Subject: Survey aircraft for our mapping crews

Hello,

Our crews map forests and power lines from small clearings without a runway or mains supply. Multicopters land after half an hour, and our hand-launched aeroplanes need a field to land in. We want an unmanned survey aeroplane that takes off and lands vertically and does its mapping on the wing. We would take 60 a year.

It should map for at least 3 hours at about 80 km/h, and be able to make 100 km/h against a wind. Each flight needs 3 minutes of hover in all. If the forward drive stops in the air, it must still land upright.

The payload is up to 4 kg, looks straight down and fits a box of 180 x 180 x 120 mm. Our usual camera weighs 420 g. It has a 62 mm lens and four M3 threads in its base, 84 x 56 mm apart.

Span must stay under 5 m, and the aircraft under 30 kg with our camera but without fuel. It travels in a van, so no packed piece may be longer than 1.9 m. Two people should rig it with hand tools in half an hour. Our depots have a bench, a drill and a soldering iron, so worn or broken pieces must be replaceable there.

It works from -20 to +40 C, in light rain and on rough ground. At full weight it has to stand 3 g in gusts and a 3 g landing on all its feet.

We aim for 18,000 euros an aircraft without the camera, with tooling spread over the first year. How and where the pieces are made is up to you.

Regards,
Head of field operations

# The design

## What three hours and a clearing demand

I allow 27 kg with the camera. A full payload and 3.7 kg of fuel bring take-off to about 34 kg, or 334 N. If drag on the wing is a tenth of the weight, 80 km/h takes 33 N x 22 m/s = 0.74 kW, or 1.2 kW at the propeller shaft. Hover takes about 6 kW. The two needs differ fivefold, and that settles the layout.

| Layout | At 34 kg for 3 hours | Result |
|---|---|---|
| Multicopter | 6 kW x 3 h = 18 kWh, 100 kg of cells at 180 Wh/kg | impossible |
| Wing, all battery | 1.45 kW x 3 h = 4.4 kWh, 24 kg of cells | leaves 6 kg for the aircraft |
| Tilting rotors fed by a generator | the generator must make 6 kW for 3 minutes of hover | heavy, and tilt joints in the lift path |
| Four electric lift rotors and a petrol pusher | 3.2 kg of lift packs, 3.7 kg of petrol | chosen; the parked rotors cost drag |

The two supplies are separate, so a dead engine leaves the landing rotors alive.

## Spacing four rotors, a pusher and a tail

Two booms carry the rotors and the tail, and the pusher turns between them. The lift propellers have a radius of 330 and the pusher 229. Even side by side they would need only 559 between axes, and the booms stand 633 from the middle. With rotors 620 ahead of and behind the centre, the rear discs clear the wing's trailing edge by about 59 and the tail's surfaces by more than 60.

Two panels sloping at 40 degrees join the booms under a flat top. Two ruddervators then do the work of an elevator and two rudders, with two servos.

## A long wing that packs short

Span is 4,410 and area about 1.08 m2. At 80 km/h and full weight the induced drag is about 7.5 N; a 3 m wing of the same area would have 16 N. The wing splits at 750 from the middle. An outer panel with its joiner is 1,705 long.

Half the lift at 3 g is 500 N, centred 844 outboard of the pod bolts: 422 N m. On the 30 x 25.2 square carbon spar (2,260 mm3) that is 190 MPa. At the joint, about 174 N m on the 25 square 7075 joiner gives about 140 MPa.

The skins are 0.75 thick, too thin to hold their shape between ribs. Rigid foam, poured inside with a lining of 6 and webs, supports them and ties them to the spars.

## Drives against their loads

In hover a rotor lifts 83 N on average, with a disc of 0.342 m2. That is 830 W ideal and 1.28 kW at 65%, or 3.0 N m at about 4,090 rpm.

| Axis | Needs | Drive gives | Carried by |
|---|---|---|---|
| Lift rotor, 4 | 3.0 N m in hover (3.2 at the rear, with the balance point 39 aft), 4.8 at full thrust | 2.8 lasting, 5 peak | two 6901 bearings, seat clamped to the boom |
| Pusher | 1.2 kW at 80 km/h | 4.4 N m at 7,500 rpm = 3.5 kW | crankcase, four standoffs on rubber |
| Aileron, 2 | 0.7 N m at 120 km/h (681 Pa x 0.758 x 0.052 x 0.052 m x 0.5) | 1 lasting, 2.2 peak | three lugs on a 3 mm rod |
| Ruddervator, 2 | 0.65 N m at 120 km/h | the same servo | two bushes and a lug |
| Throttle | about 0.5 N m, estimated | the same servo | carburettor |

Full thrust is estimated at 55 kgf, 1.6 times the weight. One rotor then pulls 135 N, 602 ahead of the boom's front saddle: 81 N m, or about 68 MPa in the 36 x 33 tube at its pin hole. Servo arm and horn are both 25 long, so a surface follows its servo one to one.

## Landing on rough ground

Each pair of legs is one bent strip of 7075-T6, bolted to two rails that run through two frames. With the balance point at its rearmost, 39 behind the rotors' centre, a rear foot carries 334 x 404 / 610 / 2 = 110 N, and a front one up to about 64 N. The bolt section reaches 82 MPa at the rear and 103 MPa at the front, so at 460 MPa the front bow yields at about 4.5 g. The inside radius of 60 keeps the strain of the cold bend to 4.0 and 4.8%.

## Petrol beside 44 volts

A closed frame parts the 5 litre tank from cells and boards. The ignition unit sits outside the firewall, and the filler seals to both tank and cowl so that spills run off outside. Tank bay and battery bay have drains.

Petrol attacks the belly's PC, so a nylon tray 1 thick lines its floor under the tank. A lip on the cowl's floor leads what leaks there through the rear frame into the tray, whose spout ends 12 below the skin.

Two 6-cell packs in series feed the lift rail. A loop plug on the pod's side links them and is the main switch. Four fused looms run through the wing to the controllers under the booms. A separate 4-cell pack feeds autopilot, servos and ignition; a tap from the lift rail backs up the autopilot. The wing and tail joints carry their own connectors.

## Making 60 a year with simple tools

Laminated shells would be stiffer, but each takes hours of hand lay-up. The price aim decides for formed sheet over one-sided tools, and for printed nylon where the shape is small and full of detail. Several pieces, such as ruddervator, tail root and boom fairings, serve both sides.

| Pieces | Material | Process | What it asks of the shape |
|---|---|---|---|
| Wing skins, belly, saddle, nose hatch | PC | vacuum forming, routing | open shells, one wall, drafted pod |
| Ailerons, ruddervators | PC | sawn from hollow profile | one section along the length |
| Cowl, nose cone, fairings, tail shells, spill tray | PA12 | nylon powder printing | short lengths, ways out for powder |
| Frames, trays, most ribs | plywood | laser | flat, with tabs and slots |
| Hinge lugs | phenolic laminate | laser | flat |
| Motor seats, saddles | 6061-T6 | milling | |
| Couplers, standoffs, spinner | 6061-T6 | turning | round |
| Plates, horns, rails | 6061-T6 | laser | flat |
| Leg bows | 7075-T6 | laser, bent cold | wide knees |
| Spars, booms | carbon fibre | bought tube | straight |

Motors, engine, propellers, servos, cells, tank, radios and autopilot are bought.

## Building, rigging and mending

The spill tray, the payload rim and most frames go into the belly first, then the tank and the deck with its electronics, then the cowl with its engine. The wing is shut in a jig before the foam is poured. In the field the centre wing takes four M6 bolts, the booms four, the three lock plates six M4 screws and the tail couplers two. The propellers stay on, with their blades turned across the booms for packing.

Batteries come out under the nose hatch, the payload through the belly. The servos of the control surfaces come out with their covers, and hinge rods draw out.

## Check against the brief

| Target | Verdict |
|---|---|
| 3 h at 80 km/h | to be tested; at 0.6 kg/kWh the tank gives about 5 h |
| 100 km/h | to be tested |
| 3 min of hover | to be tested; 12 Ah at 136 A is 5.3 min to empty |
| Landing without the engine | to be tested |
| 4 kg payload in its box | box met, with 220 x 227 clear in the opening and about 150 of height above the mount's studs; usual camera met, with holes at 84 x 56 and a 66 opening for its lens; the mount at full load to be tested |
| Span under 5 m | met, 4.41 m |
| Under 30 kg | not shown yet: 27 kg by calculation without the cables, which leaves 3 kg for them; they must be weighed before release |
| Packed piece under 1.9 m | met, 1.705 m for an outer panel; booms 1.556 m with the blades across |
| Rigged in half an hour | to be tested |
| Depot repair | met for bolted units and servos; a bonded wing panel, boom or tail half is changed whole; missed for the pod's bonded shell: the spare comes ready bonded with its frames, but moving engine, tank and electronics into it has still to be tried with depot tools |
| -20 to +40 C, light rain, rough ground | to be tested; the antenna hangs lowest, 146 above level ground |
| 3 g in gusts | joiner met, 140 of 460 MPa; the spar's 190 MPa has still to be compared with the tube maker's strength; tip webs, ribs, the pod's frames and all bonds to be tested |
| 3 g landing | bows met; the frames and their bonds, above all the plywood over the rear rails, to be tested |
| 18,000 euros | not costed; formed skins, printed shells and shared pieces serve it, but quotes for 60 a year with tooling are still needed |

I accept these weak spots, save where work is still to be done:
- At full weight the lift motors hover slightly above their lasting torque, so hover must stay short. Whether they bear 3 minutes at 3.2 N m and 40 C must be worked out from their heating; if they don't, larger motors are needed.
- Losing one of four lift rotors in hover loses the aircraft, and no safe distance is set yet. Before release a circle must be worked out that everyone leaves before the lift rotors start and stays out of until they stop; it may rule out the smallest clearings, and a landing with a dead engine may come down outside it. The buyer has still to be asked whether the crews can work with that.
- The spill tray can't catch all petrol. What drips on the rear rails leaves by their slots in the cowl, and can creep along the underside to the belly's rear edge and crack it, as can overflow that runs down the cowl's sides; after either, that edge must be wiped dry and looked over. This stays open: the edge needs a petrol-proof guard, which isn't in the model yet. How well tray and lip drain on sloping ground is to be tested. Overflow at the filler can reach the wing's trailing edge beside it, so a sheet of nylon film, not yet among the pieces, has to come with each aircraft and be laid over that edge for fuelling.
- At 80 km/h and full weight the wing works at a lift coefficient of about 1.0, which leaves little room for steep turns; the stall speed must be measured and a bank limit set from it before release.
- With all packs out the balance point is an estimated 107 ahead of the rear feet, and the aircraft tips back at about 14 degrees.
- The load cases leave out the cables; each kilogram of them adds about 3% to the loads.

design.py (build123d, millimetres) builds the pieces and their assembly, and ends with product, the parts list, where each made piece names the folder of its shop programs. Its other words: bodies: what moves as one, the first standing still; joins: how the copies of a body hold; joints: a tree, each at 0 in the pose drawn; stops: copies that meet at the end of a range; loops: pins that close a linkage; cables: drawn only; order: each copy with the way it comes from, and how far; show: about six seconds of the product at work; bends: pressed aside as the other moves; yearly: how many are made in a year; spec: the ratings, loads, sizes and flows of such a product; drives: what moves each axis; tools: tool points with their payload; balances: it walks, flies, swims or balances. Part 1 of 5:

FILE: design.py
"""Twin-boom VTOL survey aircraft: four electric lift rotors and a petrol pusher. x is the right wing, y is forward."""

import functools
import math
from bisect import bisect

from build123d import *


# ---------------------------------------------------------------- main sizes
SPAN, LENGTH = 4410, 2130
WING_Z = 480  # chord plane
BOOM_X, BOOM_Z = 633, 437
ROTOR_Y = 620
POD_Z = 400  # widest line, where belly and hatch meet
ENGINE_Z = 392
SIDES = (-1, 1)  # left, right
BOND = 0.1  # epoxy line
FIT = 0.2  # on a bonded tube in its hole
PLY, THICK_PLY = 3, 6
CLEAR = {3: 3.4, 4: 4.5, 5: 5.5, 6: 6.6}  # ISO 273, medium
PITCH = {3: 0.5, 4: 0.7, 5: 0.8, 6: 1}
TAPPING_D, TAPPING_L, TAPPING_PILOT, TAPPING_CLEAR = 2.9, 9.5, 2.3, 3.2
INSERT_D, INSERT_L = 5, 8  # M4 heat-set insert
WASHER_T = 0.8
CUTTER_R = 1.5  # inside corners of routed skins

# ---------------------------------------------------------------- wing
SKIN, LINING = 0.75, 6  # skin on a lining of rigid foam with webs
TAPE_T, TAPE_W = 0.15, 30  # glass tape over the bonded seams, under the paint
RIM = 0.08  # half of the bond line between upper and lower skin
WING_THICK, WING_CAMBER = 0.16, 0.03
JOINT_X, TIP_X = 750, 2100
JOINT_GAP = 0.5
ROOT_EDGES, JOINT_EDGES, TIP_EDGES = (93, -242), (51, -225), (-32, -191)  # y of the leading and trailing edge
TIP_ROWS = [(TIP_X, *TIP_EDGES), (2135, -44, -190), (2165, -68, -188), (2188, -100, -184), (2200, -128, -178), (SPAN / 2, -150, -170)]
FAIRING_V = (102, 31)  # half width at the leading edge, y of the point
NOTCH_X = 101  # the cowl's shoulders stand in the trailing edge
SPAR_Y, SPAR_Z = -62, 6.5
SPAR, JOINER, JOINER_WALL, TIP_SPAR = 30, 25, 2, 20  # telescoping tubes
JOINER_REACH, JOINER_EDGE, JOINER_LEAD = 250, 1, 1.5  # each way from the joint; chamfers along it and at its ends
SLEEVE_END, MID_SPAR_END, TIP_SPAR_START = 1080, 1340, 1220
TIP_SPAR_BORE, TIP_TONGUE, TIP_SPIGOT = 17, (80, 15.8), 12  # the tip web's tongue in the spar; the tip's spigot
REAR_SPAR_Y, REAR_SPAR_Z, REAR_SPAR, DOWEL, DOWEL_L = -150, 6.5, 12, 8, 80
ROOT_RIB_X = 92
POD_BOLT_Y, BOOM_BOLT_Y = (45, -171), (18, -133)
POD_SLEEVE_Z, BOOM_SLEEVE_Z = (-22, 10), (-13, 17)  # foot and head, from the chord plane
SLEEVE_D, SLEEVE_FLANGE, SLEEVE_FLANGE_T = 10, 14, 2
POD_SLEEVE_BORE = 7.5  # allows 1.5 of error between wing and frames
HARD_RIB, HARD_BOSS, RIB_FLANGE, CABLE_WAY = 8, 19, 6, 10
CENTRE_CELLS, PANEL_CELLS = ((-138, -83), (-41, 12), (18, 80)), ((-126, -83), (-41, 22))  # hollows between the foam's webs, from y to y
FOAM_WAY_Y, FOAM_WAY_D = -105, 12  # lets the foam through the hard ribs
DUCT_Z, CENTRE_DUCT_Y, PANEL_DUCT_Y, SERVO_DUCT, DUCT_W = (0, 13), (-45, 8), (-26, 2), (1100, -110), 12  # card ducts in the foam; where the servo's crosses the spar
LOCK_Y, LOCK_PITCH, LOCK_L, LOCK_W, LOCK_T = -39, 48, 68, 24, 2.5
LOCK_POST, LOCK_BOSS, LOCK_Z, LOCK_HOLE = 16, 11, 31, 5  # the holes allow 1 of error in the posts' pitch
PLUG_X, PLUG_Y, PLUG_W, PLUG_L = (30, BOOM_X - 19), -24.5, 18, 45  # power connectors at pod and boom
PLUG_Z = (456, 466, 494)
SIGNAL_Y, SIGNAL_Z, SOCKET_D, SIGNAL_PLUG_D, SIGNAL_L = -4, 5, 25, 20, 18
# Plywood ribs: inner face, thickness, side of the spar in it, windows for foam and cables (from y, to y)
RIBS = {
    "End rib": (JOINT_X - THICK_PLY, THICK_PLY, SPAR, []),
    "Panel root rib": (JOINT_X + JOINT_GAP, THICK_PLY, SPAR, []),
    "Aileron inner rib": (1062.5, PLY, SPAR, [(-40, 8), (-138, -84)]),
    "Aileron outer rib": (1829.5, PLY, TIP_SPAR, [(-46, -30), (-124, -80)]),
}

# ---------------------------------------------------------------- control surfaces
AILERON_X, AILERON_L, AILERON_HORN, AILERON_CHORD, AILERON_NOSE, AILERON_Z = 1068, 758, 190, 52, 9.4, 4.8
AILERON_RANGE, RUDDER_RANGE, THROTTLE_RANGE = (-22, 28), (-25, 25), (-37.5, 37.5)  # from neutral
END_GAP, LIP = 1.5, 5  # at a surface's ends; the skin ends so far ahead of the hinge
WEB_Y = 11  # rear web ahead of the hinge
HINGE_ROD, HINGE_PLAY, LUG_T, LUG_R, LUG_NOTCH, TONGUE = 3, 0.25, 3, 5.5, 4, 6
END_NOTCH = 5.5  # the middle lug locates an aileron, and its ends have room to grow when warm
SHELL, EYE = 1, 6  # wall of control surfaces and tail; tube round the hinge rod
ROD_BORE, ROD_WAY, ROD_GRIP = 3.2, 4, 10  # the dry rod in a surface, on its way out, and room for pliers at its end
LINK, ARM, ARM_T, BALL_OFFSET, LINK_END = 62, 25, 3, 6.5, 18  # rod between centres; servo arm and horn alike
HORN_W, STUD_THREAD = 8, (8, 4)  # a ball stud's thread: with a nut behind the arm, and without
SERVO_L, SERVO_W, SERVO_H, SERVO_SHAFT, SERVO_TOP = 40, 20, 37, 10, 5.5  # standard 40 x 20 servo
SERVO_TABS, SERVO_TAB_T, SERVO_TAB_Z, SERVO_HOLES = 54, 2.5, -15.5, (48, 10)
BAY_U, BAY_Y, BAY_LUG, BAY_GAP = (-57, 15), (21, 83), 12, 0.4  # servo opening, from horn and hinge

# ---------------------------------------------------------------- booms and lift units
TUBE_D, TUBE_BORE = 36, 33
TUBE_Y = (-750, 650)
FAIRING_WALL, FAIRING_PAD = 1.2, (6, 18)  # webs that are bonded to the tube
FAIRING_SEAMS = (-820, -441, -62, 317, 696)  # four lengths that fit the printer
# y, half width, bottom, top, fullness above and below
BOOM_ROWS = [(-820, 21, 416, 458, 2, 2), (-775, 23, 415, 460, 2.5, 2.3), (-710, 32, 413, 461, 3.4, 2.6), (-655, 47, 411, 461, 4.6, 3), (-620, 50, 410, 461, 5, 3),
             (-585, 47, 410, 461, 4.8, 3.2), (-530, 32, 408, 461, 4, 3.6), (-460, 27, 405, 461, 3.6, 4.2), (-340, 27, 402, 462, 3.6, 5), (-250, 28, 402, 465, 3.8, 5),
             (-160, 30, 402, 471, 4.6, 5), (-62, 30, 402, 464, 5, 5), (20, 30, 402, 461, 5, 5), (150, 27, 402, 461, 4, 5), (317, 25, 410, 461, 3.6, 3.8),
             (480, 25, 411, 461, 3.6, 3.6), (540, 32, 411, 461, 4, 3.3), (585, 45, 411, 461, 4.8, 3), (620, 48, 411, 461, 5, 3), (652, 44, 413, 460, 4.4, 2.8),
             (680, 28, 420, 453, 3, 2.4), (696, 7, 432, 442, 2, 2)]
SADDLE_D, SADDLE_W = 44, 16
SEAT_W, SEAT_L, SEAT_Z, SEAT_FLOOR, CLAMP_GAP = 56, 44, 462, 4.5, 1
CLAMP_X, CLAMP_Y, CAP_EAR, CAP_R = 23.5, 14, 8, 21.5
PIN_D, SEAT_PIN_L, SADDLE_PIN_L = 4, 10, 6  # dowel pins that clock seats and saddles on the tube
LEDGE_X, LEDGE_T = 18, 5  # the fairing's ledges under the power plug
MOTOR_D, MOTOR_BASE_D, MOTOR_H, MOTOR_HUB_H, MOTOR_PCD, PROP_PCD, PROP_PILOT = 88, 84, 31, 35, 35, 20, 10
MOTOR_SHAFT, MOTOR_BEARING, MOTOR_BEARING_W, MOTOR_BEARING_Z = 12, 24, 6, (2, 21)  # two 6901
PROP_HUB_D, PROP_HUB_H, PROP_PLATE_D, PROP_PLATE_T = 34, 8, 29, 3
# radius, chord, thickness, blade angle: 26 x 11 inch (55 kgf in all at 5200 rpm) and 18 x 14 inch (120 km/h at 7500 rpm)
LIFT_BLADE = [(14, 18, 6.4, 0), (38, 28, 6.2, 9), (72, 50, 6, 19), (115, 62, 5.5, 20), (175, 56, 4.5, 14.5), (240, 43, 3.2, 11), (295, 29, 2.2, 9), (320, 19, 1.6, 8), (330, 10, 1.2, 8)]
PUSHER_BLADE = [(18, 22, 13, 0), (45, 30, 11, 30), (80, 42, 8, 35), (125, 46, 6, 24), (170, 40, 4.4, 18), (205, 31, 3, 15), (223, 23, 2.2, 14), (229, 15, 1.6, 14)]
# side, fore or aft, hand (1 turns anticlockwise seen from above), angle at which the blades stand
ROTORS = {"front left rotor": (-1, 1, -1, 109), "rear left rotor": (-1, -1, 1, 104), "front right rotor": (1, 1, 1, 102), "rear right rotor": (1, -1, -1, 88)}
ESC_Y, ESC_L, ESC_W, ESC_H, ESC_Z, ESC_EAR = (110, -295), 72, 31, 15, 401.5, 21
COLLAR_D, COLLAR_L, COUPLER_SPIGOT, COUPLER_BORE, COUPLER_DEPTH = 42, 40, 45, 30, 50
COUPLER_TURN, COUPLER_SLOT, PLUG_FLANGE = 50, (10, 26, 8), 2  # lock screw from upright; cable slot from, to, width
COUPLER_PLAY = 0.08
COUPLER_END = FAIRING_SEAMS[0] - COLLAR_L

# ---------------------------------------------------------------- tail
TAIL_SLOPE, TAIL_Z, TAIL_BEND = 40, 805, 70
TAIL_THICK, TAIL_EDGE = 0.13, 0.6
RUDDER_S, PANEL_S = (30, 500), (121, 500)  # up the slope from the boom's axis; the panel fits the printer
TAIL_ROOT_EDGES, TAIL_TOP_EDGES = (-1016, -1248), (-1068, -1284)
RUDDER_CHORD, RUDDER_NOSE, RUDDER_HORN, RUDDER_DROOP = 64, 9.2, 226, 10
TAIL_SPAR, TAIL_SPAR_Y, TAIL_SPAR_U = 12, 106, (-19, 515)  # ahead of and along the hinge
BUSH_D, BUSH_L, BUSH_PROUD, RUDDER_LUG = 4.5, 8, 0.7, 270  # end bushes and middle hinge
TAIL_TUBE_END, TAIL_SOCKET_D, TAIL_SOCKET_Y = -1110, 39.2, (-1004, -1130, -1254)
TAIL_PIN_Y, TAIL_LOCK_Y = -1205, -1150
TOP_SPAR, TOP_SPAR_Y, TOP_SPAR_L, TOP_SOCKET, KNUCKLE = 16, -1116, 320, 45, 12  # across the level top; the web that joins it to the sloping spars
ROD_SEAT_U = -46.5  # the set screw that keeps the hinge rod in, under the root
TAIL_PAD_AT, TAIL_PAD, TAIL_PAD_T = (253, 27), 22, 0.6  # square pad on the outer face, along and ahead of the hinge
TAIL_LEAD_Y, TAIL_LEAD_D = 60, 11  # cable way ahead of the hinge

# ---------------------------------------------------------------- pod
POD_WALL = 1.6
SADDLE_GAP = 0.9  # between the wing and the pod's back
POD_DRAFT = 3  # both halves lean in from the widest line
REAR_Y, COWL_Y, HATCH_Y, CONE_Y, NOSE_Y = -313, -185, 195, 740, 802
POD_ROWS = [(REAR_Y, 114, 307, 481, 3.2, 3.3), (-250, 125, 291, 492, 4.3, 3.4), (COWL_Y, 134, 277, 496, 5, 3.5), (-60, 143, 260, 502, 3.5, 3.6), (95, 146, 254, 511, 2.5, 3.6),
            (220, 146, 254, 529, 2.5, 3.6), (400, 142, 257, 550, 2.6, 3.6), (540, 127, 267, 540, 2.5, 3.5), (660, 101, 288, 502, 2.3, 3.3), (CONE_Y, 68, 323, 463, 2.2, 2.7),
            (783, 37, 358, 434, 2, 2.1), (NOSE_Y, 9, 391, 409, 2, 2)]
COWL_WALL, COWL_SCREW_Y, COWL_SCREW_ANGLES = 2, -196, (25, -20, -46)
COWL_SPOT, COWL_BOSS, COWL_LUG, COWL_RING = 0.9, 4, (14, 11), 2.5  # depths of a screw's seat and of its lug; the lug's width and height; their ring
FILLER_Y, FILLER_D, FILLER_Z, FILLER_THREAD, CAP_D, CAP_THREAD = -238, 66, 492, 36, 46, 30
GASKET_T = 3  # sponge 4 thick under the filler
VENT_Y, VENT_Z, VENT_D = -264, 385, 28
LATCH_Y, LATCH_Z, KEEPER_Z, LATCH_PIVOT, LATCH_OPEN = 397, 383, 424, (5, 5.5), 150
LID_PIVOT, LID_OPEN, LID_PIN, LID_PIN_L = (765, 408), 86.5, 3, 50  # the hatch's hinge inside the nose cone
GOOSENECK_R, GOOSENECK_ARC, GOOSENECK_X, GOOSENECK_PAD = (70, 78), (-38, 56), (19, 25), (64, 692, 726)  # angles up from aft; the pad's width and ends
SEAL_T, SEAL_Z, SEAL_NOSE = 2, (392, 410), (731, 736)  # lip inside the hatch's seams
BLOCK_L, BLOCK_W, BLOCK_HOLES = 36, 16, 24  # nut blocks
LEG_Y, LEG_TOP, LEG_FLAT, FOOT_X, FOOT_RAKE = (365, -215), (249, 275), (50, 85), (298, 285), (0, 30)  # front, rear
LEG_T, LEG_W, FOOT_W, LEG_BOLT_EDGE = (5, 6), (50, 60), 26, 10
LEG_BEND, LEG_RUN = 60, 8  # inside radius of the knees, wide enough to bend the hard plate cold; full width past the knee
LEG_EDGE = 0.3  # break on the cut edges, where a crack would start
KEEL_X, KEEL_Z, KEEL_T, KEEL_H, KEEL_THREAD = (35, 66), (282, 304), 10, (16, 10), 13  # rails that carry the bows: their tops, heights in the two frames
TANK_W, TANK_H, TANK_Y, TANK_Z, TANK_R, TANK_PLAY = 184, 133, (-292, -64), 310, 36, 1.5
NECK_D, NECK_Z, SEAL_CORD, SEAL_GROOVE = 45, 456, 2, (2.7, 1.5)  # O-ring squeezed by a quarter
NIPPLE, CUSHION = (3.4, 4, 9), (40, 90)  # stem, barbs and length for a hose of 3 bore; foam behind the tank
DECK_W, DECK_Z, TRAY_Z, TRAY_T, TRAY_Y, TRAY_W, TRAY_TAB = 224, 449, 322, 4, 394, 184, 60
PACK, PACK_Y, AVIONICS_PACK, STRAP_Y, STRAP_W, STRAP_T = (71, 184, 61), 584, (72, 184, 44), (549, 619), 20, 1.5
PAD_T, STOP, PACK_PAD = 4, (80, 100), 2  # foam 3 thick, squeezed between packs or tank and their frames
# rear faces of the frames
TANK_FRAME_Y, WING_FRAME_Y, FRONT_FRAME_Y = TANK_Y[1] + PACK_PAD, POD_BOLT_Y[0] + BLOCK_W / 2, 408
PACK_FRAME_Y, NOSE_FRAME_Y = PACK_Y - PACK[1] / 2 - PACK_PAD - THICK_PLY, PACK_Y + PACK[1] / 2 + PACK_PAD
DRAIN_D, DRAIN_OFFSET = 8, 8  # from the frame at the low end of tank bay and battery bay
DRAIN_Y = (TANK_FRAME_Y - DRAIN_OFFSET, PACK_FRAME_Y + THICK_PLY + DRAIN_OFFSET)
DRAIN_SPOUT = 12  # the spill tray's, below the skin
COWL_LIP, COWL_LIP_L = (16, 281.4, 286), 24  # width, floor and top; how far it reaches over the spill tray
BULKHEAD_Z, SIDE_WAY_X = 460, 109  # top of the tank frame; cables beside the tank
# The bay between tank frame and front frame is 464 x 250 x 170 with the pod's round corners; a box of 200 x 220 x 150 goes in through the hatch
PAYLOAD_Y, PAYLOAD_HATCH, PAYLOAD_LUG_Z, DAMPER_Z, DAMPER_AT = 198, (220, 260), 268, 272, (55, 75)
PAYLOAD_SCREW_X, PAYLOAD_RIM, HOOK_W, HOOK_Z = (55, 70), (7, 6), 60, 262.5  # rear and front screws differ, so the hatch fits one way only; its tongue
HATCH_HOLE = 5  # allows 1 of error between the sintered hatch and rim
BOBBIN_D, BOBBIN_H, BOBBIN_STUD = {4: 15, 5: 20}, 15, 10  # by thread
RAIL, WINDOW_D, WINDOW_T, WINDOW_Z, PLATE_T, LENS_D, CAMERA_HOLES = 5, 84, 2, 257, 2, 62, (84, 56)
ANTENNA_Y, ANTENNA_Z, ANTENNA_L, ANTENNA_D = TANK_FRAME_Y + THICK_PLY + BLOCK_W / 2, 266, 120, 14
PITOT_D, PITOT_L = 6, 85
BOARD_SPACER = 10
POWER_BOARD, POWER_BOARD_Y, POWER_BOARD_HOLES = (150, 84, 2), 438, (138, 72)
OUTLET_X, OUTLET_Y, INLET_X, INLET_Y, LOOP_X, TAP_Y = (-48, -18, 18, 48), -33, 50, 21, 20, (22, 32)  # on the power board
OUTLET, OUTLET_PINS, INLET, INLET_PINS = (21, 11, 30), (11, 5), (38, 18, 18), (18, 7)  # XT90 and QS10: body, pitch and hole
SUPPLY_BOARD, SUPPLY_BOARD_Y, SUPPLY_BOARD_HOLES = (170, 104, 1.6), 148, (160, 94)
SUPPLY_PLUGS = {"battery": (42, 44), "payload": (-54, 44), "autopilot": (-6, 43), "left wing": (-56, -42), "right wing": (56, -42), "throttle": (-30, -44), "ignition": (30, -44)}
MODEM, RECEIVER, STANDBY, PACK_PLUG, AIRSPEED = (36, 60, 16), (30, 50, 14), (30, 45, 14), (11, 26, 8), (26, 20, 14)
AUTOPILOT_AT, MODEM_AT, RECEIVER_AT, GNSS_AT, STANDBY_AT, PACK_PLUG_AT, AIRSPEED_Z = (0, 262), (-78, 262), (78, 262), (0, 348), (-82, 352), (82, 380), 340
SWITCH_Y, BUTTON_Y, ARMING_Y, SWITCH_Z, SWITCH_BACK, SWITCH_D, ARMING_D = 305, 260, 355, 370, 2, 12, 25  # on the right side
IGNITION_AT, IGNITION, IGNITION_HOLES = (72, 372), (45, 65, 26), 82  # outside the firewall, on the right
GROMMET_AT, GROMMET_D, BULKHEAD_GROMMET_Z = ((98, 425), (-96, 385), (-58, 345)), 16, 420

# ---------------------------------------------------------------- engine
MOUNT_SQUARE, STANDOFF_D, STANDOFF_L, STANDOFF_THREAD, LUG_PLATE = 64, 11, 37, 14, 5
ENGINE_Y = REAR_Y - BOBBIN_H - STANDOFF_L  # mounting face
CYLINDER_Y, CYLINDER_STAGGER, CYLINDER_X, FIN, HUB_Y = 32, 4, 92, 50, 79  # behind the mounting face
PUSHER_HUB_D, PUSHER_HUB_H, PUSHER_PCD, PUSHER_ANGLE = 44, 16, 29, 49
SPINNER_L, SPINNER_D, SPINNER_FLANGE, SPINNER_BORE = 115, 18, 5, 40
THROTTLE_AT = (12.5, -332, 399)
SILENCER_X, SILENCER_D, SILENCER_HOLES = 53, 21, 30

CUT = Mode.SUBTRACT
ON_BASE = (Align.CENTER, Align.CENTER, Align.MIN)
X, Y, Z = Vector(1, 0, 0), Vector(0, 1, 0), Vector(0, 0, 1)


# ================================================================ features and curves
def block(xs, ys, zs, mode=Mode.ADD):
    """A box between two x, two y and two z."""
    add(brick(xs, ys, zs), mode=mode)


def brick(xs, ys, zs):
    return Solid.make_box(*(abs(b - a) for a, b in (xs, ys, zs)), Plane((min(xs), min(ys), min(zs))))


def peg(d, start, way, length):
    return Solid.make_cylinder(d / 2, length, Plane(Vector(start), z_dir=Vector(way)))


def boss(d, start, way, length):
    add(peg(d, start, way, length))


def bore(d, start, way, length):
    add(peg(d, start, way, length), mode=CUT)


def turned(profile):
    """Revolves (radius, z) corners about z."""
    add(Solid.revolve(Face(Wire.make_polygon([(r, 0, z) for r, z in profile])), 360, Axis.Z))


def corners(width, length):
    return [(i * width / 2, j * length / 2) for i in SIDES for j in SIDES]


def circle_of(pcd, start=45):
    return [(pcd / 2 * cos(start + 90 * k), pcd / 2 * sin(start + 90 * k)) for k in range(4)]


def sin(a):
    return math.sin(math.radians(a))


def cos(a):
    return math.cos(math.radians(a))


def steps(a, b, count):
    return [a + (b - a) * k / count for k in range(count + 1)]


def curve(points, ways=None):
    return Edge.make_spline([Vector(p) for p in points], ways, parameters=list(range(len(points))), scale=False)


def closed(*edges):
    """A wire of these edges, with straight lines from the end of each to the start of the next."""
    chain = []
    for edge, following in zip(edges, edges[1:] + edges[:1]):
        chain.append(edge)
        if (edge @ 1 - following @ 0).length > 1e-6:
            chain.append(Edge.make_line(edge @ 1, following @ 0))
    return Wire(chain)


def arcs(points):
    """An odd number of points as a chain of arcs."""
    return [Edge.make_three_point_arc(*points[k:k + 3]) for k in range(0, len(points) - 2, 2)]


def blend(rows, at):
    """The row at any station, on curves that pass through the given rows and never overshoot them."""
    k = min(max(bisect([r[0] for r in rows], at) - 1, 0), len(rows) - 2)
    rate = lambda j, i: (rows[j + 1][i] - rows[j][i]) / (rows[j + 1][0] - rows[j][0])

    def slope(j, i):
        p, q = rate(max(j - 1, 0), i), rate(min(j, len(rows) - 2), i)
        return 2 * p * q / (p + q) if p * q > 0 else 0

    h = rows[k + 1][0] - rows[k][0]
    t = (at - rows[k][0]) / h
    return [(1 + 2 * t) * (1 - t) ** 2 * rows[k][i] + t * (1 - t) ** 2 * h * slope(k, i) + t * t * (3 - 2 * t) * rows[k + 1][i] + t * t * (t - 1) * h * slope(k + 1, i)
            for i in range(1, len(rows[0]))]


def other_hand(shape):
    with BuildPart() as part:
        add(shape.mirror(Plane.YZ))
    return part.part


# ---- aerofoils: NACA four-digit thickness on a parabolic camber line
def ordinate(s, side, thick, camber):
    half = 5 * thick * (0.2969 * math.sqrt(s) - 0.126 * s - 0.3516 * s ** 2 + 0.2843 * s ** 3 - 0.1036 * s ** 4)
    return 4 * camber * s * (1 - s) + side * half


def foil(edges, side, grow, thick, camber, end=None, count=14):
    """(y, z) from the nose to the trailing edge, or to y = end, on the upper (1) or lower (-1) face, grown along its normal."""
    nose, chord = edges[0], edges[0] - edges[1]
    last = 1 if end is None else (nose - end) / chord
    points = [(nose + grow, 0)]
    for angle in steps(0, 90, count)[1:]:
        s = last * (1 - cos(angle))
        slope = (ordinate(s + 1e-5, side, thick, camber) - ordinate(s - 1e-5, side, thick, camber)) / 2e-5
        out = side * grow / math.hypot(1, slope)
        points.append((nose - s * chord + out * slope, ordinate(s, side, thick, camber) * chord + out))
    return points


def foil_edge(x, points, lift=0.0):
    """One face of a section at x, leaving the nose upright."""
    row = [Vector(x, y, z + lift) for y, z in points]
    return curve(row, [Vector(0, 0, row[1].Z - row[0].Z), (row[-1] - row[-2]) * 1.5 - (row[-2] - row[-3]) * 0.5])


def foil_wire(x, edges, grow, thick, camber, end=None):
    upper, lower = (foil(edges, side, grow, thick, camber, end) for side in (1, -1))
    return closed(curve([(x, y, z) for y, z in upper[::-1] + lower[1:]]))


# ---- bodies of pod and booms: superellipses along y
def hull_point(rows, mid, y, angle, inset=0.0, draft=POD_DRAFT):
    """The point at that angle round the section, so far inside the surface."""
    def at(y, angle):
        half, bottom, top, above, below = blend(rows, y)
        n, high = (above, top - mid) if sin(angle) >= 0 else (below, mid - bottom)
        r = (abs(cos(angle)) ** n + abs(sin(angle)) ** n) ** (-1 / n)
        z = high * r * sin(angle)
        return Vector((half - abs(z) * sin(draft)) * r * cos(angle), y, mid + z)

    point = at(y, angle)
    if not inset:
        return point
    normal = (at(y + 0.5, angle) - at(y - 0.5, angle)).cross(at(y, angle + 0.01) - at(y, angle - 0.01)).normalized()
    across = Vector(normal.X, 0, normal.Z)
    return point - across * (inset / across.dot(across))


def hull_edge(rows, mid, y, side, inset, lift=0.0, draft=POD_DRAFT):
    """The upper (1) or lower (-1) half of a section, from +x to -x."""
    row = [hull_point(rows, mid, y, side * angle, inset, draft) for angle in steps(0, 180, 24)]
    for k in (0, -1):
        row[k] = Vector(row[k].X, y, mid + side * lift)
    rise = row[1].Z - row[0].Z
    lean = -abs(rise) * sin(draft)
    return curve(row, [Vector(lean, 0, rise), Vector(lean, 0, -rise)])


def hull(rows, mid, stations, inset=0.0, draft=POD_DRAFT):
    return Solid.make_loft([Wire([hull_edge(rows, mid, y, side, inset, 0, draft) for side in SIDES]) for y in stations])


def pod_point(y, angle, inset=0.0):
    return hull_point(POD_ROWS, POD_Z, y, angle, inset)


def pod_body(y0, y1, inset=0.0, count=8):
    return hull(POD_ROWS, POD_Z, steps(y0, y1, count), inset)


def pod_side(y, z):
    """The tangent plane on the pod's right side: z points out, x up."""
    angle = min(steps(-30, 30, 240), key=lambda a: abs(pod_point(y, a).Z - z))
    up = pod_point(y, angle + 3) - pod_point(y, angle - 3)
    return Plane(pod_point(y, angle), x_dir=up, z_dir=(pod_point(y + 5, angle) - pod_point(y - 5, angle)).cross(up))


# ---- placing: a piece that is symmetric about its own xz plane serves on both sides
def flip(v, side):
    v = Vector(v)
    return Vector(side * v.X, v.Y, v.Z)


def way_in(frame, v, side=1):
    return flip(frame.from_local_coords(Vector(v)) - frame.origin, side)


def point_in(frame, p, side=1):
    return flip(frame.from_local_coords(Vector(p)), side)


def spot(p, z=Z, x=None, side=1, frame=Plane.XY):
    """A place at p with its z (and x) along these ways; all given in a frame, and mirrored for side -1."""
    x = x if x is not None else (X if abs(Vector(z).X) < 0.9 else Y)
    return Location(Plane(point_in(frame, p, side), x_dir=way_in(frame, x, side), z_dir=way_in(frame, z, side)))


# ================================================================ standard parts
def hex_socket(d, top, depth):
    with BuildSketch(Plane.XY.offset(top)) as key:
        RegularPolygon(d / 2, 6, major_radius=False)
    extrude(key.sketch, -depth, mode=CUT)


def make_cap_screw(d, length):
    head, key = {3: (5.5, 2.5), 4: (7, 3), 5: (8.5, 4), 6: (10, 5)}[d]  # ISO 4762
    with BuildPart() as screw:
        turned([(0, -length), (0.38 * d, -length), (d / 2, 0.12 * d - length), (d / 2, 0), (head / 2, 0), (head / 2, 0.9 * d), (0.45 * head, d), (0, d)])
        hex_socket(key, d, 0.55 * d)
    return screw.part


def make_button_screw(d, length):
    head, high, key = {3: (5.7, 1.65, 2), 4: (7.6, 2.2, 2.5), 5: (9.5, 2.75, 3), 6: (10.5, 3.3, 4)}[d]  # ISO 7380
    with BuildPart() as screw:
        turned([(0, -length), (0.38 * d, -length), (d / 2, 0.12 * d - length), (d / 2, 0), (head / 2, 0), (head / 2, 0.15 * high), (0.45 * head, 0.4 * high), (0.21 * head, high), (0, high)])
        hex_socket(key, high, 0.6 * high)
    return screw.part


def make_tapping_screw():
    with BuildPart() as screw:
        turned([(0, -TAPPING_L), (0.3, -TAPPING_L), (TAPPING_D / 2, 2.3 - TAPPING_L), (TAPPING_D / 2, 0), (2.75, 0), (2.75, 1.4), (1.8, 2.4), (0, 2.4)])
        with Locations((0, 0, 2.4)):
            Box(3, 0.7, 2.6, mode=CUT)
            Box(0.7, 3, 2.6, mode=CUT)
    return screw.part


def make_tube(d, inside, length, start=0):
    with BuildPart() as tube:
        boss(d, (0, 0, start), Z, length)
        if inside:
            bore(inside, (0, 0, start), Z, length)
    return tube.part


def make_square_tube(side, inside, length):
    with BuildPart() as tube:
        with BuildSketch():
            Rectangle(side, side)
            Rectangle(inside, inside, mode=CUT)
        extrude(amount=length)
    return tube.part


def make_pin(d, length, lead):
    with BuildPart() as pin:
        Cylinder(d / 2, length, align=ON_BASE)
        chamfer(pin.edges().filter_by(GeomType.CIRCLE), lead)
    return pin.part


def make_set_screw():
    with BuildPart() as screw:  # ISO 4026 M4 x 5
        turned([(0, -5), (1.55, -5), (2, -4.5), (2, 0), (0, 0)])
        hex_socket(2, 0, 2)
    return screw.part


def make_tape(sections):
    """Glass tape laid in epoxy over a seam. sections: for each station, the edges that leave the seam either way, at any distance from the shell."""
    def wire(edges):
        (a, b), (c, e) = ([edge.trim(0, TAPE_W / 2 / edge.length) for edge in edges(lift)] for lift in (BOND / 2, BOND / 2 + TAPE_T))
        return closed(a.reversed(), b, e.reversed(), c)

    with BuildPart() as tape:
        add(Solid.make_loft([wire(edges) for edges in sections]))
    return tape.part


def make_bobbin(d):
    """Rubber bobbin with a tapped boss below and a stud on top."""
    r, top = BOBBIN_D[d] / 2, BOBBIN_H + BOBBIN_STUD
    with BuildPart() as bobbin:
        turned([(0, 0), (r, 0), (r, 2), (r - 1, BOBBIN_H / 2), (r, BOBBIN_H - 2), (r, BOBBIN_H), (d / 2, BOBBIN_H), (d / 2, top), (0, top)])
        bore(d, (0, 0, 0), Z, d + 1)
    return bobbin.part


def make_case(size, radius=2):
    """A bought box of electronics or cells, standing on z = 0."""
    with BuildPart() as case:
        Box(*size, align=ON_BASE)
        fillet(case.edges().filter_by(Axis.Z), radius)
    return case.part


def make_strap(outline):
    """A hook-and-loop strap drawn tight round an outline in the xz plane."""
    with BuildPart() as strap:
        with BuildSketch(Plane.XZ):
            add(Face(outline.outer_wire().offset_2d(STRAP_T)))
            add(outline, mode=CUT)
        extrude(amount=STRAP_W / 2, both=True)
    return strap.part


def rounded(xs, ys, radius):
    """A flat face between two x and two y, with round corners."""
    face = Face(Wire.make_polygon([(xs[0], ys[0]), (xs[1], ys[0]), (xs[1], ys[1]), (xs[0], ys[1])] if (xs[1] - xs[0]) * (ys[1] - ys[0]) > 0 else [(xs[0], ys[0]), (xs[0], ys[1]), (xs[1], ys[1]), (xs[1], ys[0])]))
    return face.fillet_2d(radius, face.vertices()) if radius else face


def disc(d, at):
    return Face(Wire.make_circle(d / 2, Plane((*at, 0))))


def about(centre, size):
    return centre - size / 2, centre + size / 2


def plate(outline, holes, thick):
    """A flat piece, cut from sheet."""
    with BuildPart() as part:
        with BuildSketch():
            add(outline)
            if holes:
                add(holes, mode=CUT)
        extrude(amount=thick, dir=Z)
    return part.part


# ================================================================ wing: built about the middle of its chord plane
WING = Plane.XY.offset(WING_Z)
NOTCH_Y = COWL_Y + 0.6
PANEL_X = (JOINT_X + JOINT_GAP + BOND, TIP_X - BOND)
CENTRE_X = (BOND - JOINT_X, 0, JOINT_X - BOND)
TIP_SPAR_END = RIBS["Aileron outer rib"][0] + PLY


def between(a, b, share):
    return tuple(p + (q - p) * share for p, q in zip(a, b))


def centre_edges(x):
    return between(ROOT_EDGES, JOINT_EDGES, (x / JOINT_X) ** 2)


def panel_edges(x):
    return between(JOINT_EDGES, TIP_EDGES, (abs(x) - JOINT_X) / (TIP_X - JOINT_X))


def wing_edges(x):
    """Leading and trailing edge of the skins' inner face: a parabola in the centre wing, straight in the panels."""
    return centre_edges(x) if abs(x) <= JOINT_X else panel_edges(x)


def wing_height(x, y, side):
    nose, tail = wing_edges(x)
    return ordinate((nose - y) / (nose - tail), side, WING_THICK, WING_CAMBER) * (nose - tail)


def wing_foil(x, side, grow, end=None, count=14):
    return foil(wing_edges(x), side, grow, WING_THICK, WING_CAMBER, end, count)


def wing_body(stations, grow):
    return Solid.make_loft([foil_wire(x, wing_edges(x), grow, WING_THICK, WING_CAMBER) for x in stations])


def skin_section(x, side):
    tail = wing_edges(x)[1]
    outer, inner = (foil_edge(x, wing_foil(x, side, grow, tail), side * RIM) for grow in (SKIN, 0))
    return closed(outer, Edge.make_line((x, tail - SKIN, side * 0.6), (x, tail - SKIN, side * RIM)), inner.reversed())


AILERON = Plane((AILERON_X, wing_edges(AILERON_X)[1] + AILERON_CHORD, AILERON_Z), x_dir=(TIP_X - JOINT_X, TIP_EDGES[1] - JOINT_EDGES[1], 0), z_dir=Z)  # x along the hinge
LUG_U = steps(LUG_NOTCH / 2, AILERON_L - LUG_NOTCH / 2, 2)


def servo_opening(horn, grow=0.0, radius=4):
    return rounded((horn + BAY_U[0] - grow, horn + BAY_U[1] + grow), (BAY_Y[0] - grow, BAY_Y[1] + grow), radius + grow)


def horn_notch(horn):
    return rounded(about(horn, ARM_T + 3), (0, WEB_Y), CUTTER_R)


def cover_screws(horn):
    return [(horn + u, y) for u in (BAY_U[0] + BAY_LUG / 2, BAY_U[1] - BAY_LUG / 2) for y in (BAY_Y[0] + BAY_LUG / 2, BAY_Y[1] - BAY_LUG / 2)]


def centre_openings(side):
    """What is routed out of a centre skin, seen from above."""
    holes = [rounded(about(0, 2 * NOTCH_X), (ROOT_EDGES[1] - 8, NOTCH_Y), CUTTER_R)]
    for s in SIDES:
        if side > 0:
            holes += [disc(SLEEVE_FLANGE + 1, (s * x, y)) for x, ys in ((ROOT_RIB_X, POD_BOLT_Y), (BOOM_X, BOOM_BOLT_Y)) for y in ys]
            holes.append(disc(LOCK_BOSS + 1, (s * (JOINT_X - LOCK_PITCH / 2), LOCK_Y)))
        else:
            holes += [disc(BLOCK_W + 2, (s * ROOT_RIB_X, y)) for y in POD_BOLT_Y]
            holes += [rounded(about(s * BOOM_X, SADDLE_W + 2), about(y, SADDLE_W + 2), CUTTER_R) for y in BOOM_BOLT_Y]
            holes += [rounded(about(s * x, PLUG_W + 2), about(PLUG_Y, PLUG_L + 2), CUTTER_R) for x in PLUG_X]
    return holes


def panel_openings(side):
    """What is routed out of a skin of the right panel."""
    flat = Location(AILERON.offset(-AILERON_Z))
    aileron = rounded((-END_GAP, AILERON_L + END_GAP), (-AILERON_CHORD - 8, LIP), CUTTER_R)
    if side > 0:
        return [aileron.moved(flat), disc(LOCK_BOSS + 1, (JOINT_X + LOCK_PITCH / 2, LOCK_Y))]
    return [face.moved(flat) for face in (aileron.fuse(horn_notch(AILERON_HORN)).face(), servo_opening(AILERON_HORN, BAY_GAP))]


def make_skin(stations, side, openings):
    with BuildPart() as skin:
        add(Solid.make_loft([skin_section(x, side) for x in stations]))
        extrude(openings, 50, both=True, mode=CUT)
    return skin.part


def make_centre_upper_skin():
    return make_skin(CENTRE_X, 1, centre_openings(1))


def make_centre_lower_skin():
    return make_skin(CENTRE_X, -1, centre_openings(-1))


@functools.cache
def make_right_upper_skin():
    return make_skin(PANEL_X, 1, panel_openings(1))


@functools.cache
def make_right_lower_skin():
    return make_skin(PANEL_X, -1, panel_openings(-1))


def make_left_upper_skin():
    return other_hand(make_right_upper_skin())


def make_left_lower_skin():
    return other_hand(make_right_lower_skin())


def rib_outline(x, end=None):
    """A rib in the flat: its x is the wing's y, its y the wing's z."""
    nose, tail = wing_edges(x)
    upper, lower = (wing_foil(x, side, -0.03, end or tail + 0.06 * (nose - tail), 20) for side in (1, -1))
    if end:
        upper[-1], lower[-1] = (end, upper[-1][1]), (end, lower[-1][1])
    upper[0] = lower[0] = (nose - 2 * BOND, 0)
    return Face(closed(*arcs(upper[::-1]), *arcs(lower)))


def rib_windows(x, windows):
    heights = lambda ys: (round(max(wing_height(x, y, -1) for y in ys) + RIB_FLANGE), round(min(wing_height(x, y, 1) for y in ys) - RIB_FLANGE))
    return [rounded(ys, heights(ys), 4) for ys in windows]


def rib_holes(x, spar, windows, rear_spar):
    holes = [disc(spar + FIT, (SPAR_Y, SPAR_Z)) if spar == TIP_SPAR else rounded(about(SPAR_Y, spar + FIT), about(SPAR_Z, spar + FIT), 0)]
    return holes + [disc(REAR_SPAR + FIT, (REAR_SPAR_Y, REAR_SPAR_Z))] * rear_spar + rib_windows(x, windows)


def make_rib(name):
    inner, thick, spar, windows = RIBS[name]
    x = inner + thick
    holes = rib_holes(x, spar, windows, spar == SPAR)
    if thick == THICK_PLY:
        holes.append(disc((SOCKET_D if x <= JOINT_X else SIGNAL_PLUG_D) + BOND, (SIGNAL_Y, SIGNAL_Z)))
    if JOINT_X < inner < AILERON_X:
        hinge = AILERON.from_local_coords((inner - AILERON_X, 0, 0))
        holes.append(disc(ROD_GRIP if thick == THICK_PLY else ROD_BORE + BOND, (hinge.Y, hinge.Z)))
    return plate(rib_outline(x), holes, thick)


def make_hard_rib(x, bolts, sleeve, cables, end=None):
    """Carries the bolts' load to the spar, so it is solid but for the ways of cables and foam. Its feet reach through the lower skin."""
    outer = x + HARD_BOSS / 2
    with BuildPart() as rib:
        block(about(0, HARD_RIB), (-250, 100), (-30, 40))
        for y in bolts:
            boss(HARD_BOSS + 0.5, (0, y, -30), Z, 70)
        block(about(0, HARD_BOSS + 2), about(SPAR_Y, SPAR + 5), (-30, 40))
        with BuildSketch(Plane.YZ):
            add(rib_outline(outer, end))
            add([*rib_holes(outer, SPAR, [], True), rounded(cables, about(SPAR_Z, CABLE_WAY), 4), disc(FOAM_WAY_D, (FOAM_WAY_Y, SPAR_Z))], mode=CUT)
        extrude(amount=HARD_BOSS / 2, both=True, mode=Mode.INTERSECT)
        for y in bolts:
            if x == BOOM_X:
                block(about(0, SADDLE_W), about(y, SADDLE_W), (sleeve[0], 0))
                block(about(0, HARD_BOSS + 2), about(y, SADDLE_W + 1), (-30, sleeve[0]), CUT)
            else:
                boss(BLOCK_W, (0, y, sleeve[0]), Z, -sleeve[0])
            bore(SLEEVE_D + FIT, (0, y, -30), Z, 70)
            bore(SLEEVE_FLANGE + 2 * FIT, (0, y, sleeve[1] - SLEEVE_FLANGE_T), Z, 40)
    return rib.part


def make_root_rib():
    return make_hard_rib(ROOT_RIB_X, POD_BOLT_Y, POD_SLEEVE_Z, (-41, -4), NOTCH_Y + 1)


def make_boom_rib():
    return make_hard_rib(BOOM_X, BOOM_BOLT_Y, BOOM_SLEEVE_Z, (-5, 6))


# ---- the foam that lines the wing: it holds the skins against buckling and ties them to the spars
def core_body(stations):
    return Solid.make_loft([foil_wire(x, wing_edges(x), -BOND / 2, WING_THICK, WING_CAMBER, between(*zip(wing_edges(x)), 0.94)[0]) for x in stations])


def spar_room(side, x0, x1):
    return brick((x0, x1), about(SPAR_Y, side + BOND), about(SPAR_Z, side + BOND))


def rib_room(xs, ways):
    """What a rib keeps free of foam: all but its ways."""
    return Solid.extrude(Plane.YZ.offset(xs[0] - BOND / 2) * rounded((-260, 110), (-50, 50), 0).cut(*ways).face(), X * (xs[1] - xs[0] + BOND))


def lock_room(x):
    return brick(about(x, 2 * LOCK_POST + FIT), (SPAR_Y, LOCK_Y + LOCK_POST / 2 + BOND), (SPAR_Z - SPAR / 2 - BOND, 50))


def cells(ribs, bands):
    """Hollows from rib to rib, round formers of card that stay in."""
    def section(x, aft, fore):
        ys = steps(aft, min(fore, wing_edges(x)[0] - 2.5 * LINING), 4)
        return Wire.make_polygon([(x, y, wing_height(x, y, side) - side * LINING) for side in SIDES for y in ys[::side]])

    return [Solid.make_loft([section(x, *band) for x in steps(a + 2 * LINING, b - 2 * LINING, 2)]) for a, b in zip(ribs, ribs[1:]) for band in bands]


def make_centre_core():
    end = RIBS["End rib"][0] - BOND / 2
    with BuildPart() as core:
        add(core_body((-end, 0, end)))
        add(spar_room(SPAR, -JOINT_X, JOINT_X), mode=CUT)
        bore(REAR_SPAR + BOND, (-JOINT_X, REAR_SPAR_Y, REAR_SPAR_Z), X, 2 * JOINT_X)
        add(cells((-JOINT_X, -BOOM_X, -ROOT_RIB_X, ROOT_RIB_X, BOOM_X, JOINT_X), CENTRE_CELLS), mode=CUT)
        block(about(0, 2 * JOINT_X), CENTRE_DUCT_Y, DUCT_Z, CUT)
        block(about(0, 2 * NOTCH_X + 2), (-260, NOTCH_Y + 1), (-50, 50), CUT)
        for s in SIDES:
            for x, bolts in ((s * ROOT_RIB_X, POD_BOLT_Y), (s * BOOM_X, BOOM_BOLT_Y)):
                add(rib_room(about(x, HARD_RIB), [disc(FOAM_WAY_D - BOND, (FOAM_WAY_Y, SPAR_Z))]), mode=CUT)
                for y, wide in (*((y, HARD_BOSS + 1) for y in bolts), (SPAR_Y, SPAR + 5 + BOND)):
                    block(about(x, HARD_BOSS + BOND), about(y, wide), (-50, 50), CUT)
            for x in PLUG_X:
                block(about(s * x, PLUG_W + 2), about(PLUG_Y, PLUG_L + 2), (-50, PLUG_Z[2] - WING_Z + 1), CUT)
            add(lock_room(s * (JOINT_X - LOCK_PITCH / 2)), mode=CUT)
            bore(SOCKET_D + FIT, (s * JOINT_X, SIGNAL_Y, SIGNAL_Z), X * -s, SIGNAL_L + 1)
    return core.part


@functools.cache
def make_right_core():
    start, (cross, run), web = sum(RIBS["Panel root rib"][:2]) + BOND / 2, SERVO_DUCT, WEB_Y + PLY + BOND
    with BuildPart() as core:
        add(core_body((start, TIP_X - TIP_SPIGOT - 2)))
        for room in (spar_room(SPAR, JOINT_X, SLEEVE_END + BOND), spar_room(JOINER, JOINT_X, MID_SPAR_END + BOND), lock_room(JOINT_X + LOCK_PITCH / 2)):
            add(room, mode=CUT)
        bore(TIP_SPAR + BOND, (JOINT_X, SPAR_Y, SPAR_Z), X, TIP_SPAR_END - JOINT_X)
        bore(REAR_SPAR + BOND, (JOINT_X, REAR_SPAR_Y, REAR_SPAR_Z), X, AILERON_X - PLY - JOINT_X)
        bore(SIGNAL_PLUG_D + FIT, (JOINT_X, SIGNAL_Y, SIGNAL_Z), X, SIGNAL_L + 1)
        block((TIP_SPAR_END - 1, TIP_X), about(SPAR_Y, THICK_PLY + BOND), (-50, 50), CUT)
        for inner, thick, _, windows in (RIBS["Aileron inner rib"], RIBS["Aileron outer rib"]):
            add(rib_room((inner, inner + thick), rib_windows(inner + thick, windows)), mode=CUT)
        add(AILERON * brick((-PLY - 2, AILERON_L + 4), (-2 * AILERON_CHORD, web), (-50, 50)), mode=CUT)
        add([AILERON * brick(about(u, 4 * LUG_T), (0, web + 5), about(0, TONGUE + 1)) for u in LUG_U], mode=CUT)
        add(AILERON * brick((AILERON_HORN + BAY_U[0] - 7, AILERON_HORN + BAY_U[1] + 7), (0, BAY_Y[1] + 7), (-50, SERVO_W / 2 + 0.5)), mode=CUT)
        add(AILERON * peg(ROD_WAY, (0, 0, 0), -X, AILERON_X - JOINT_X), mode=CUT)
        add(cells((JOINT_X, AILERON_X - PLY, TIP_SPAR_END), PANEL_CELLS), mode=CUT)
        block((JOINT_X, cross), PANEL_DUCT_Y, DUCT_Z, CUT)
        block(about(cross, DUCT_W), (run - DUCT_W / 2, PANEL_DUCT_Y[1]), (DUCT_Z[0], 50), CUT)
        block((cross, AILERON_X + AILERON_HORN), about(run, DUCT_W), DUCT_Z, CUT)
    return core.part


def make_left_core():
    return other_hand(make_right_core())


def make_nose_tape(stations):
    edges = lambda x: lambda lift: [foil_edge(x, wing_foil(x, side, SKIN + lift, wing_edges(x)[1]), side * RIM) for side in SIDES]
    return make_tape([edges(x) for x in stations])


def make_sleeve(span, inside):
    """Takes the squeeze of an M6 bolt, so that the wing doesn't."""
    length = span[1] - span[0]
    with BuildPart() as sleeve:
        turned([(0, -length), (SLEEVE_D / 2 - 0.3, -length), (SLEEVE_D / 2, 0.3 - length), (SLEEVE_D / 2, -SLEEVE_FLANGE_T), (SLEEVE_FLANGE / 2, -SLEEVE_FLANGE_T), (SLEEVE_FLANGE / 2, 0), (0, 0)])
        bore(inside, (0, 0, 0), -Z, length)
    return sleeve.part


def make_pod_sleeve():
    return make_sleeve(POD_SLEEVE_Z, POD_SLEEVE_BORE)


def make_boom_sleeve():
    return make_sleeve(BOOM_SLEEVE_Z, CLEAR[6])


def make_joiner():
    """Its flats are milled to size, its corners clear those of the spar's bore, and its ends lead in."""
    with BuildPart() as joiner:
        Box(JOINER, JOINER, 2 * JOINER_REACH, align=ON_BASE)
        chamfer(joiner.edges().filter_by(Plane.XY), JOINER_LEAD)
        with BuildSketch() as section:
            Rectangle(JOINER, JOINER)
            chamfer(section.vertices(), JOINER_EDGE)
            Rectangle(JOINER - 2 * JOINER_WALL, JOINER - 2 * JOINER_WALL, mode=CUT)
        extrude(amount=2 * JOINER_REACH, mode=Mode.INTERSECT)
    return joiner.part


def make_middle_spar():
    """Square outside for the spar sleeve, round inside for the tip spar."""
    return plate(rounded(about(0, JOINER), about(0, JOINER), 0), [disc(TIP_SPAR + BOND, (0, 0))], MID_SPAR_END - JOINT_X - JOINER_REACH - 1)

def make_lock_post():
    """Bonded to the spar's front face and top; its boss stands through the upper skin."""
    top = SPAR_Z + SPAR / 2 - LOCK_Z
    with BuildPart() as post:
        block(about(0, 2 * LOCK_POST), about(0, LOCK_POST - BOND), (top - SPAR, top + 4))
        block(about(0, 2 * LOCK_POST), (-LOCK_POST / 2 - 14, 0), (top + BOND / 2, top + 4))
        boss(LOCK_BOSS, (0, 0, top), Z, -top)
        bore(INSERT_D, (0, 0, 0), -Z, INSERT_L + 3)
    return post.part


def make_lock_plate():
    return plate(rounded(about(0, LOCK_L), about(0, LOCK_W), 5), [disc(LOCK_HOLE, (s * LOCK_PITCH / 2, 0)) for s in SIDES], LOCK_T)


@functools.cache
def make_right_tip():
    section = lambda x, grow, end=None: foil_wire(x, blend(TIP_ROWS, x), grow, WING_THICK, WING_CAMBER, end)
    stations = [TIP_X + (SPAN / 2 - TIP_X) * sin(a) for a in steps(0, 80, 7)[:-1]] + [SPAN / 2]
    room = lambda x: blend(TIP_ROWS, x)[1] + 30
    with BuildPart() as tip:
        add(Solid.make_loft([section(x, SKIN) for x in stations]))
        add(Solid.extrude(Face(section(TIP_X + 0.5, -BOND / 2, TIP_EDGES[1] + 20)), X * -TIP_SPIGOT))  # spigot inside the skins
        add(Solid.make_loft([section(x, -1, room(x)) for x in steps(TIP_X + 2, TIP_X + 74, 4)]), mode=CUT)
        add(Solid.extrude(Face(section(TIP_X + 4, -2, TIP_EDGES[1] + 40)), X * -20), mode=CUT)
    return tip.part


def make_left_tip():
    return other_hand(make_right_tip())


def make_rear_web():
    """Closes the wing ahead of the aileron. In the flat, x runs along the hinge."""
    def edge(u, side):
        p = AILERON.from_local_coords((u, WEB_Y, 0))
        return u, wing_height(p.X, p.Y, side) - AILERON_Z - side * 0.03

    us = steps(-END_GAP, AILERON_L + END_GAP + 1, 4)
    outline = Face(Wire.make_polygon([edge(u, -1) for u in us] + [edge(u, 1) for u in us[::-1]]))
    first, middle, last = (about(u, LUG_T + FIT) for u in LUG_U)
    return plate(outline, [rounded(xs, about(0, TONGUE + FIT), 0) for xs in ((us[0] - 1, first[1]), middle, (last[0], us[-1] + 1))], PLY)


def make_tip_web():
    """Carries the spar on to the tip, where the wing is too thin for a tube. In the flat, x is the wing's x."""
    edge = lambda x, side: (x, side * (min(side * wing_height(x, y, side) for y in about(SPAR_Y, THICK_PLY)) - 0.03))
    xs, (low, high), tongue = steps(TIP_SPAR_END, TIP_X - TIP_SPIGOT - 1, 3), about(SPAR_Z, TIP_TONGUE[1]), TIP_SPAR_END - TIP_TONGUE[0]
    outline = [(xs[0], high), (tongue, high), (tongue, low), (xs[0], low), *(edge(x, -1) for x in xs), *(edge(x, 1) for x in xs[::-1])]
    return plate(Face(Wire.make_polygon(outline)), [], THICK_PLY)


def knuckle(play):
    """An eye for the hinge rod, on a neck that reaches forward to the web."""
    with BuildSketch() as outline:
        Circle(LUG_R)
        add(rounded((0, WEB_Y), about(0, 2 * LUG_R), 0))
        Circle((HINGE_ROD + play) / 2, mode=CUT)
    return outline.face()


def make_hinge_lug():
    return plate(knuckle(HINGE_PLAY).fuse(rounded((WEB_Y - 1, WEB_Y + PLY + 4), about(0, TONGUE), 0)), [], LUG_T)


def surface_section(nose, chord, drop, edge):
    """The hollow profile of a control surface about its hinge: a round nose, two flats that meet at the trailing edge, and a web that carries the eye."""
    tail = Vector(-chord, -drop)
    lean = math.degrees(math.asin((nose - edge) / tail.length))
    heading = math.degrees(math.atan2(tail.Y, tail.X))
    normals = [Vector(cos(heading + s * (90 - lean)), sin(heading + s * (90 - lean))) for s in SIDES]
    outline = lambda r, tip, end: Face(closed(Edge.make_three_point_arc(normals[0] * r, tail.normalized() * -r, normals[1] * r), Edge.make_line(tip + normals[1] * end, tip + normals[0] * end)))
    with BuildSketch() as section:
        add(outline(nose, tail, edge))
        add(outline(nose - SHELL, tail * ((nose - SHELL - 1) / (nose - edge)), 1), mode=CUT)
        Rectangle(SHELL, 2 * nose - SHELL)
        Circle(EYE / 2)
        Circle(ROD_BORE / 2, mode=CUT)
    return section.face()


def horn_slot(horn):
    return rounded(about(horn, ARM_T + FIT), about(0, HORN_W + FIT + 2 * CUTTER_R), CUTTER_R)


def lug_notches():
    spans = [(-4, END_NOTCH), about(LUG_U[1], LUG_NOTCH), (AILERON_L - END_NOTCH, AILERON_L + 4)]
    return [rounded(us, (-LUG_R - 3.5, AILERON_NOSE + 4), CUTTER_R) for us in spans]


def aileron_section():
    return surface_section(AILERON_NOSE, AILERON_CHORD + SKIN, AILERON_Z, 0.9)


@functools.cache
def make_right_aileron():
    with BuildPart() as aileron:
        extrude(Plane.YZ * aileron_section(), AILERON_L, dir=X)
        extrude([*lug_notches(), horn_slot(AILERON_HORN)], 20, both=True, mode=CUT)
    return aileron.part


def make_left_aileron():
    return other_hand(make_right_aileron())


def make_horn():
    """Bonded in its slot, round the hinge rod; tapped M3 for the ball stud."""
    with BuildPart() as horn:
        with BuildSketch():
            Circle(min(AILERON_NOSE, RUDDER_NOSE))  # its root reaches through both skins and ends flush in the far one
            Rectangle(2 * ARM, HORN_W, mode=Mode.INTERSECT)
            with Locations((ARM / 2, 0)):
                SlotCenterToCenter(ARM, HORN_W)
            Circle(ROD_BORE / 2, mode=CUT)
            with Locations((ARM, 0)):
                Circle(3 / 2, mode=CUT)
        extrude(amount=ARM_T)
    return horn.part


def servo_posts(horn, centre):
    """Two posts on a servo's bed, in the frame of its hinge."""
    tab = horn + SERVO_TAB_Z
    with BuildPart() as posts:
        for s in SIDES:
            block((tab - 10, tab), (centre + s * (SERVO_L / 2 + 0.3), centre + s * (SERVO_TABS / 2 + 1)), (-SERVO_W / 2 - 0.5, SERVO_W / 2 - 1))
        for y, z in corners(*SERVO_HOLES):
            bore(TAPPING_PILOT, (tab, centre + y, z), -X, 10)
    return posts.part


def make_servo_cover(skin, horn):
    """Lies flush in the underside and carries the servo. skin: the outer body, in the frame of the hinge."""
    bed = -SERVO_W / 2
    with BuildPart() as cover:
        extrude(Plane.XY.offset(bed) * servo_opening(horn), 15, dir=-Z)
        add(skin, mode=Mode.INTERSECT)
        add(servo_posts(horn, LINK - SERVO_SHAFT))
        block(about(horn, ARM_T + 2), about(LINK, 31), (-30, 0), CUT)
        for u, y in cover_screws(horn):
            bore(TAPPING_CLEAR, (u, y, bed), -Z, 15)
            bore(6.2, (u, y, bed - 1.5), -Z, 15)
    return cover.part


def cover_lugs(horn):
    """Four corner lugs over a servo opening, which the cover's screws go into."""
    middle = (horn + sum(BAY_U) / 2, sum(BAY_Y) / 2)
    with BuildPart() as lugs:
        for u, y in cover_screws(horn):
            du, dy = (math.copysign(1, a - b) for a, b in zip((u, y), middle))
            block((u - du * 4.5, u + du * (BAY_LUG / 2 + 4)), (y - dy * 5, y + dy * (BAY_LUG / 2 + 2)), (-SERVO_W / 2, -1))
            bore(TAPPING_PILOT, (u, y, -SERVO_W / 2), Z, 9)
    return lugs.part


@functools.cache
def make_right_aileron_cover():
    return make_servo_cover(AILERON.to_local_coords(wing_body(PANEL_X, SKIN + BOND)), AILERON_HORN)


def make_left_aileron_cover():
    return other_hand(make_right_aileron_cover())


@functools.cache
def make_right_servo_frame():
    """Bonded inside the lower skin round the servo opening."""
    spar = AILERON.to_local_coords(brick(PANEL_X, about(SPAR_Y, JOINER + 1), about(SPAR_Z, JOINER + 1)))
    with BuildPart() as frame:
        extrude(Plane.XY.offset(-4) * servo_opening(AILERON_HORN, 6), 20, dir=-Z)
        extrude(servo_opening(AILERON_HORN, BAY_GAP), 30, dir=-Z, mode=CUT)
        add(cover_lugs(AILERON_HORN))
        add(AILERON.to_local_coords(wing_body(PANEL_X, 0.02)), mode=Mode.INTERSECT)
        add(spar, mode=CUT)
    return frame.part


def make_left_servo_frame():
    return other_hand(make_right_servo_frame())


def make_wing_fairing():
    """Carries the pod's back over the wing's nose. It is trimmed to a round-nosed V, where it has thinned to one wall."""
    front = ROOT_EDGES[0] + SKIN + 0.4
    half, _, top, n, _ = blend(POD_ROWS, front)
    rows = [(12, 70, 300, top + 4.5, 2.3, 3), (50, 126, 300, top + 1, 2.4, 3), (front, half, 300, top, n, 3)]
    with BuildPart() as fairing:
        add(hull(rows, POD_Z, steps(rows[0][0], front, 4)).moved(Location((0, 0, -WING_Z))))
        with BuildSketch(Plane.XY.offset(4)) as trim:
            Polygon((0, FAIRING_V[1]), (FAIRING_V[0], front + 1), (-FAIRING_V[0], front + 1), align=None)
            fillet(trim.vertices().sort_by(Axis.Y)[0], 30)
        extrude(amount=50, mode=Mode.INTERSECT)
        add(wing_body(CENTRE_X, SKIN + RIM + TAPE_T + BOND / 2), mode=CUT)
    return fairing.part


def make_socket(wide, long, high):
    with BuildPart() as socket:
        block(about(0, wide), about(0, long), (0, high))
        extrude(rounded(about(0, wide - 4), about(0, long - 4), 2), 10, mode=CUT)
    return socket.part


def make_plug(wide, long, high):
    with BuildPart() as plug:
        extrude(rounded(about(0, wide), about(0, long), 2), high, dir=-Z)
        extrude(rounded(about(0, wide - 3.95), about(0, long - 3.95), 2), 9)
    return plug.part


def make_signal_socket():
    with BuildPart() as socket:
        boss(SOCKET_D - BOND, (0, 0, 0), -Z, SIGNAL_L)
        bore(12.3, (0, 0, 0), -Z, 11)
    return socket.part


def make_signal_plug():
    with BuildPart() as plug:
        boss(SIGNAL_PLUG_D - BOND, (0, 0, JOINT_GAP), Z, SIGNAL_L)
        boss(12, (0, 0, JOINT_GAP), -Z, 10)
    return plug.part
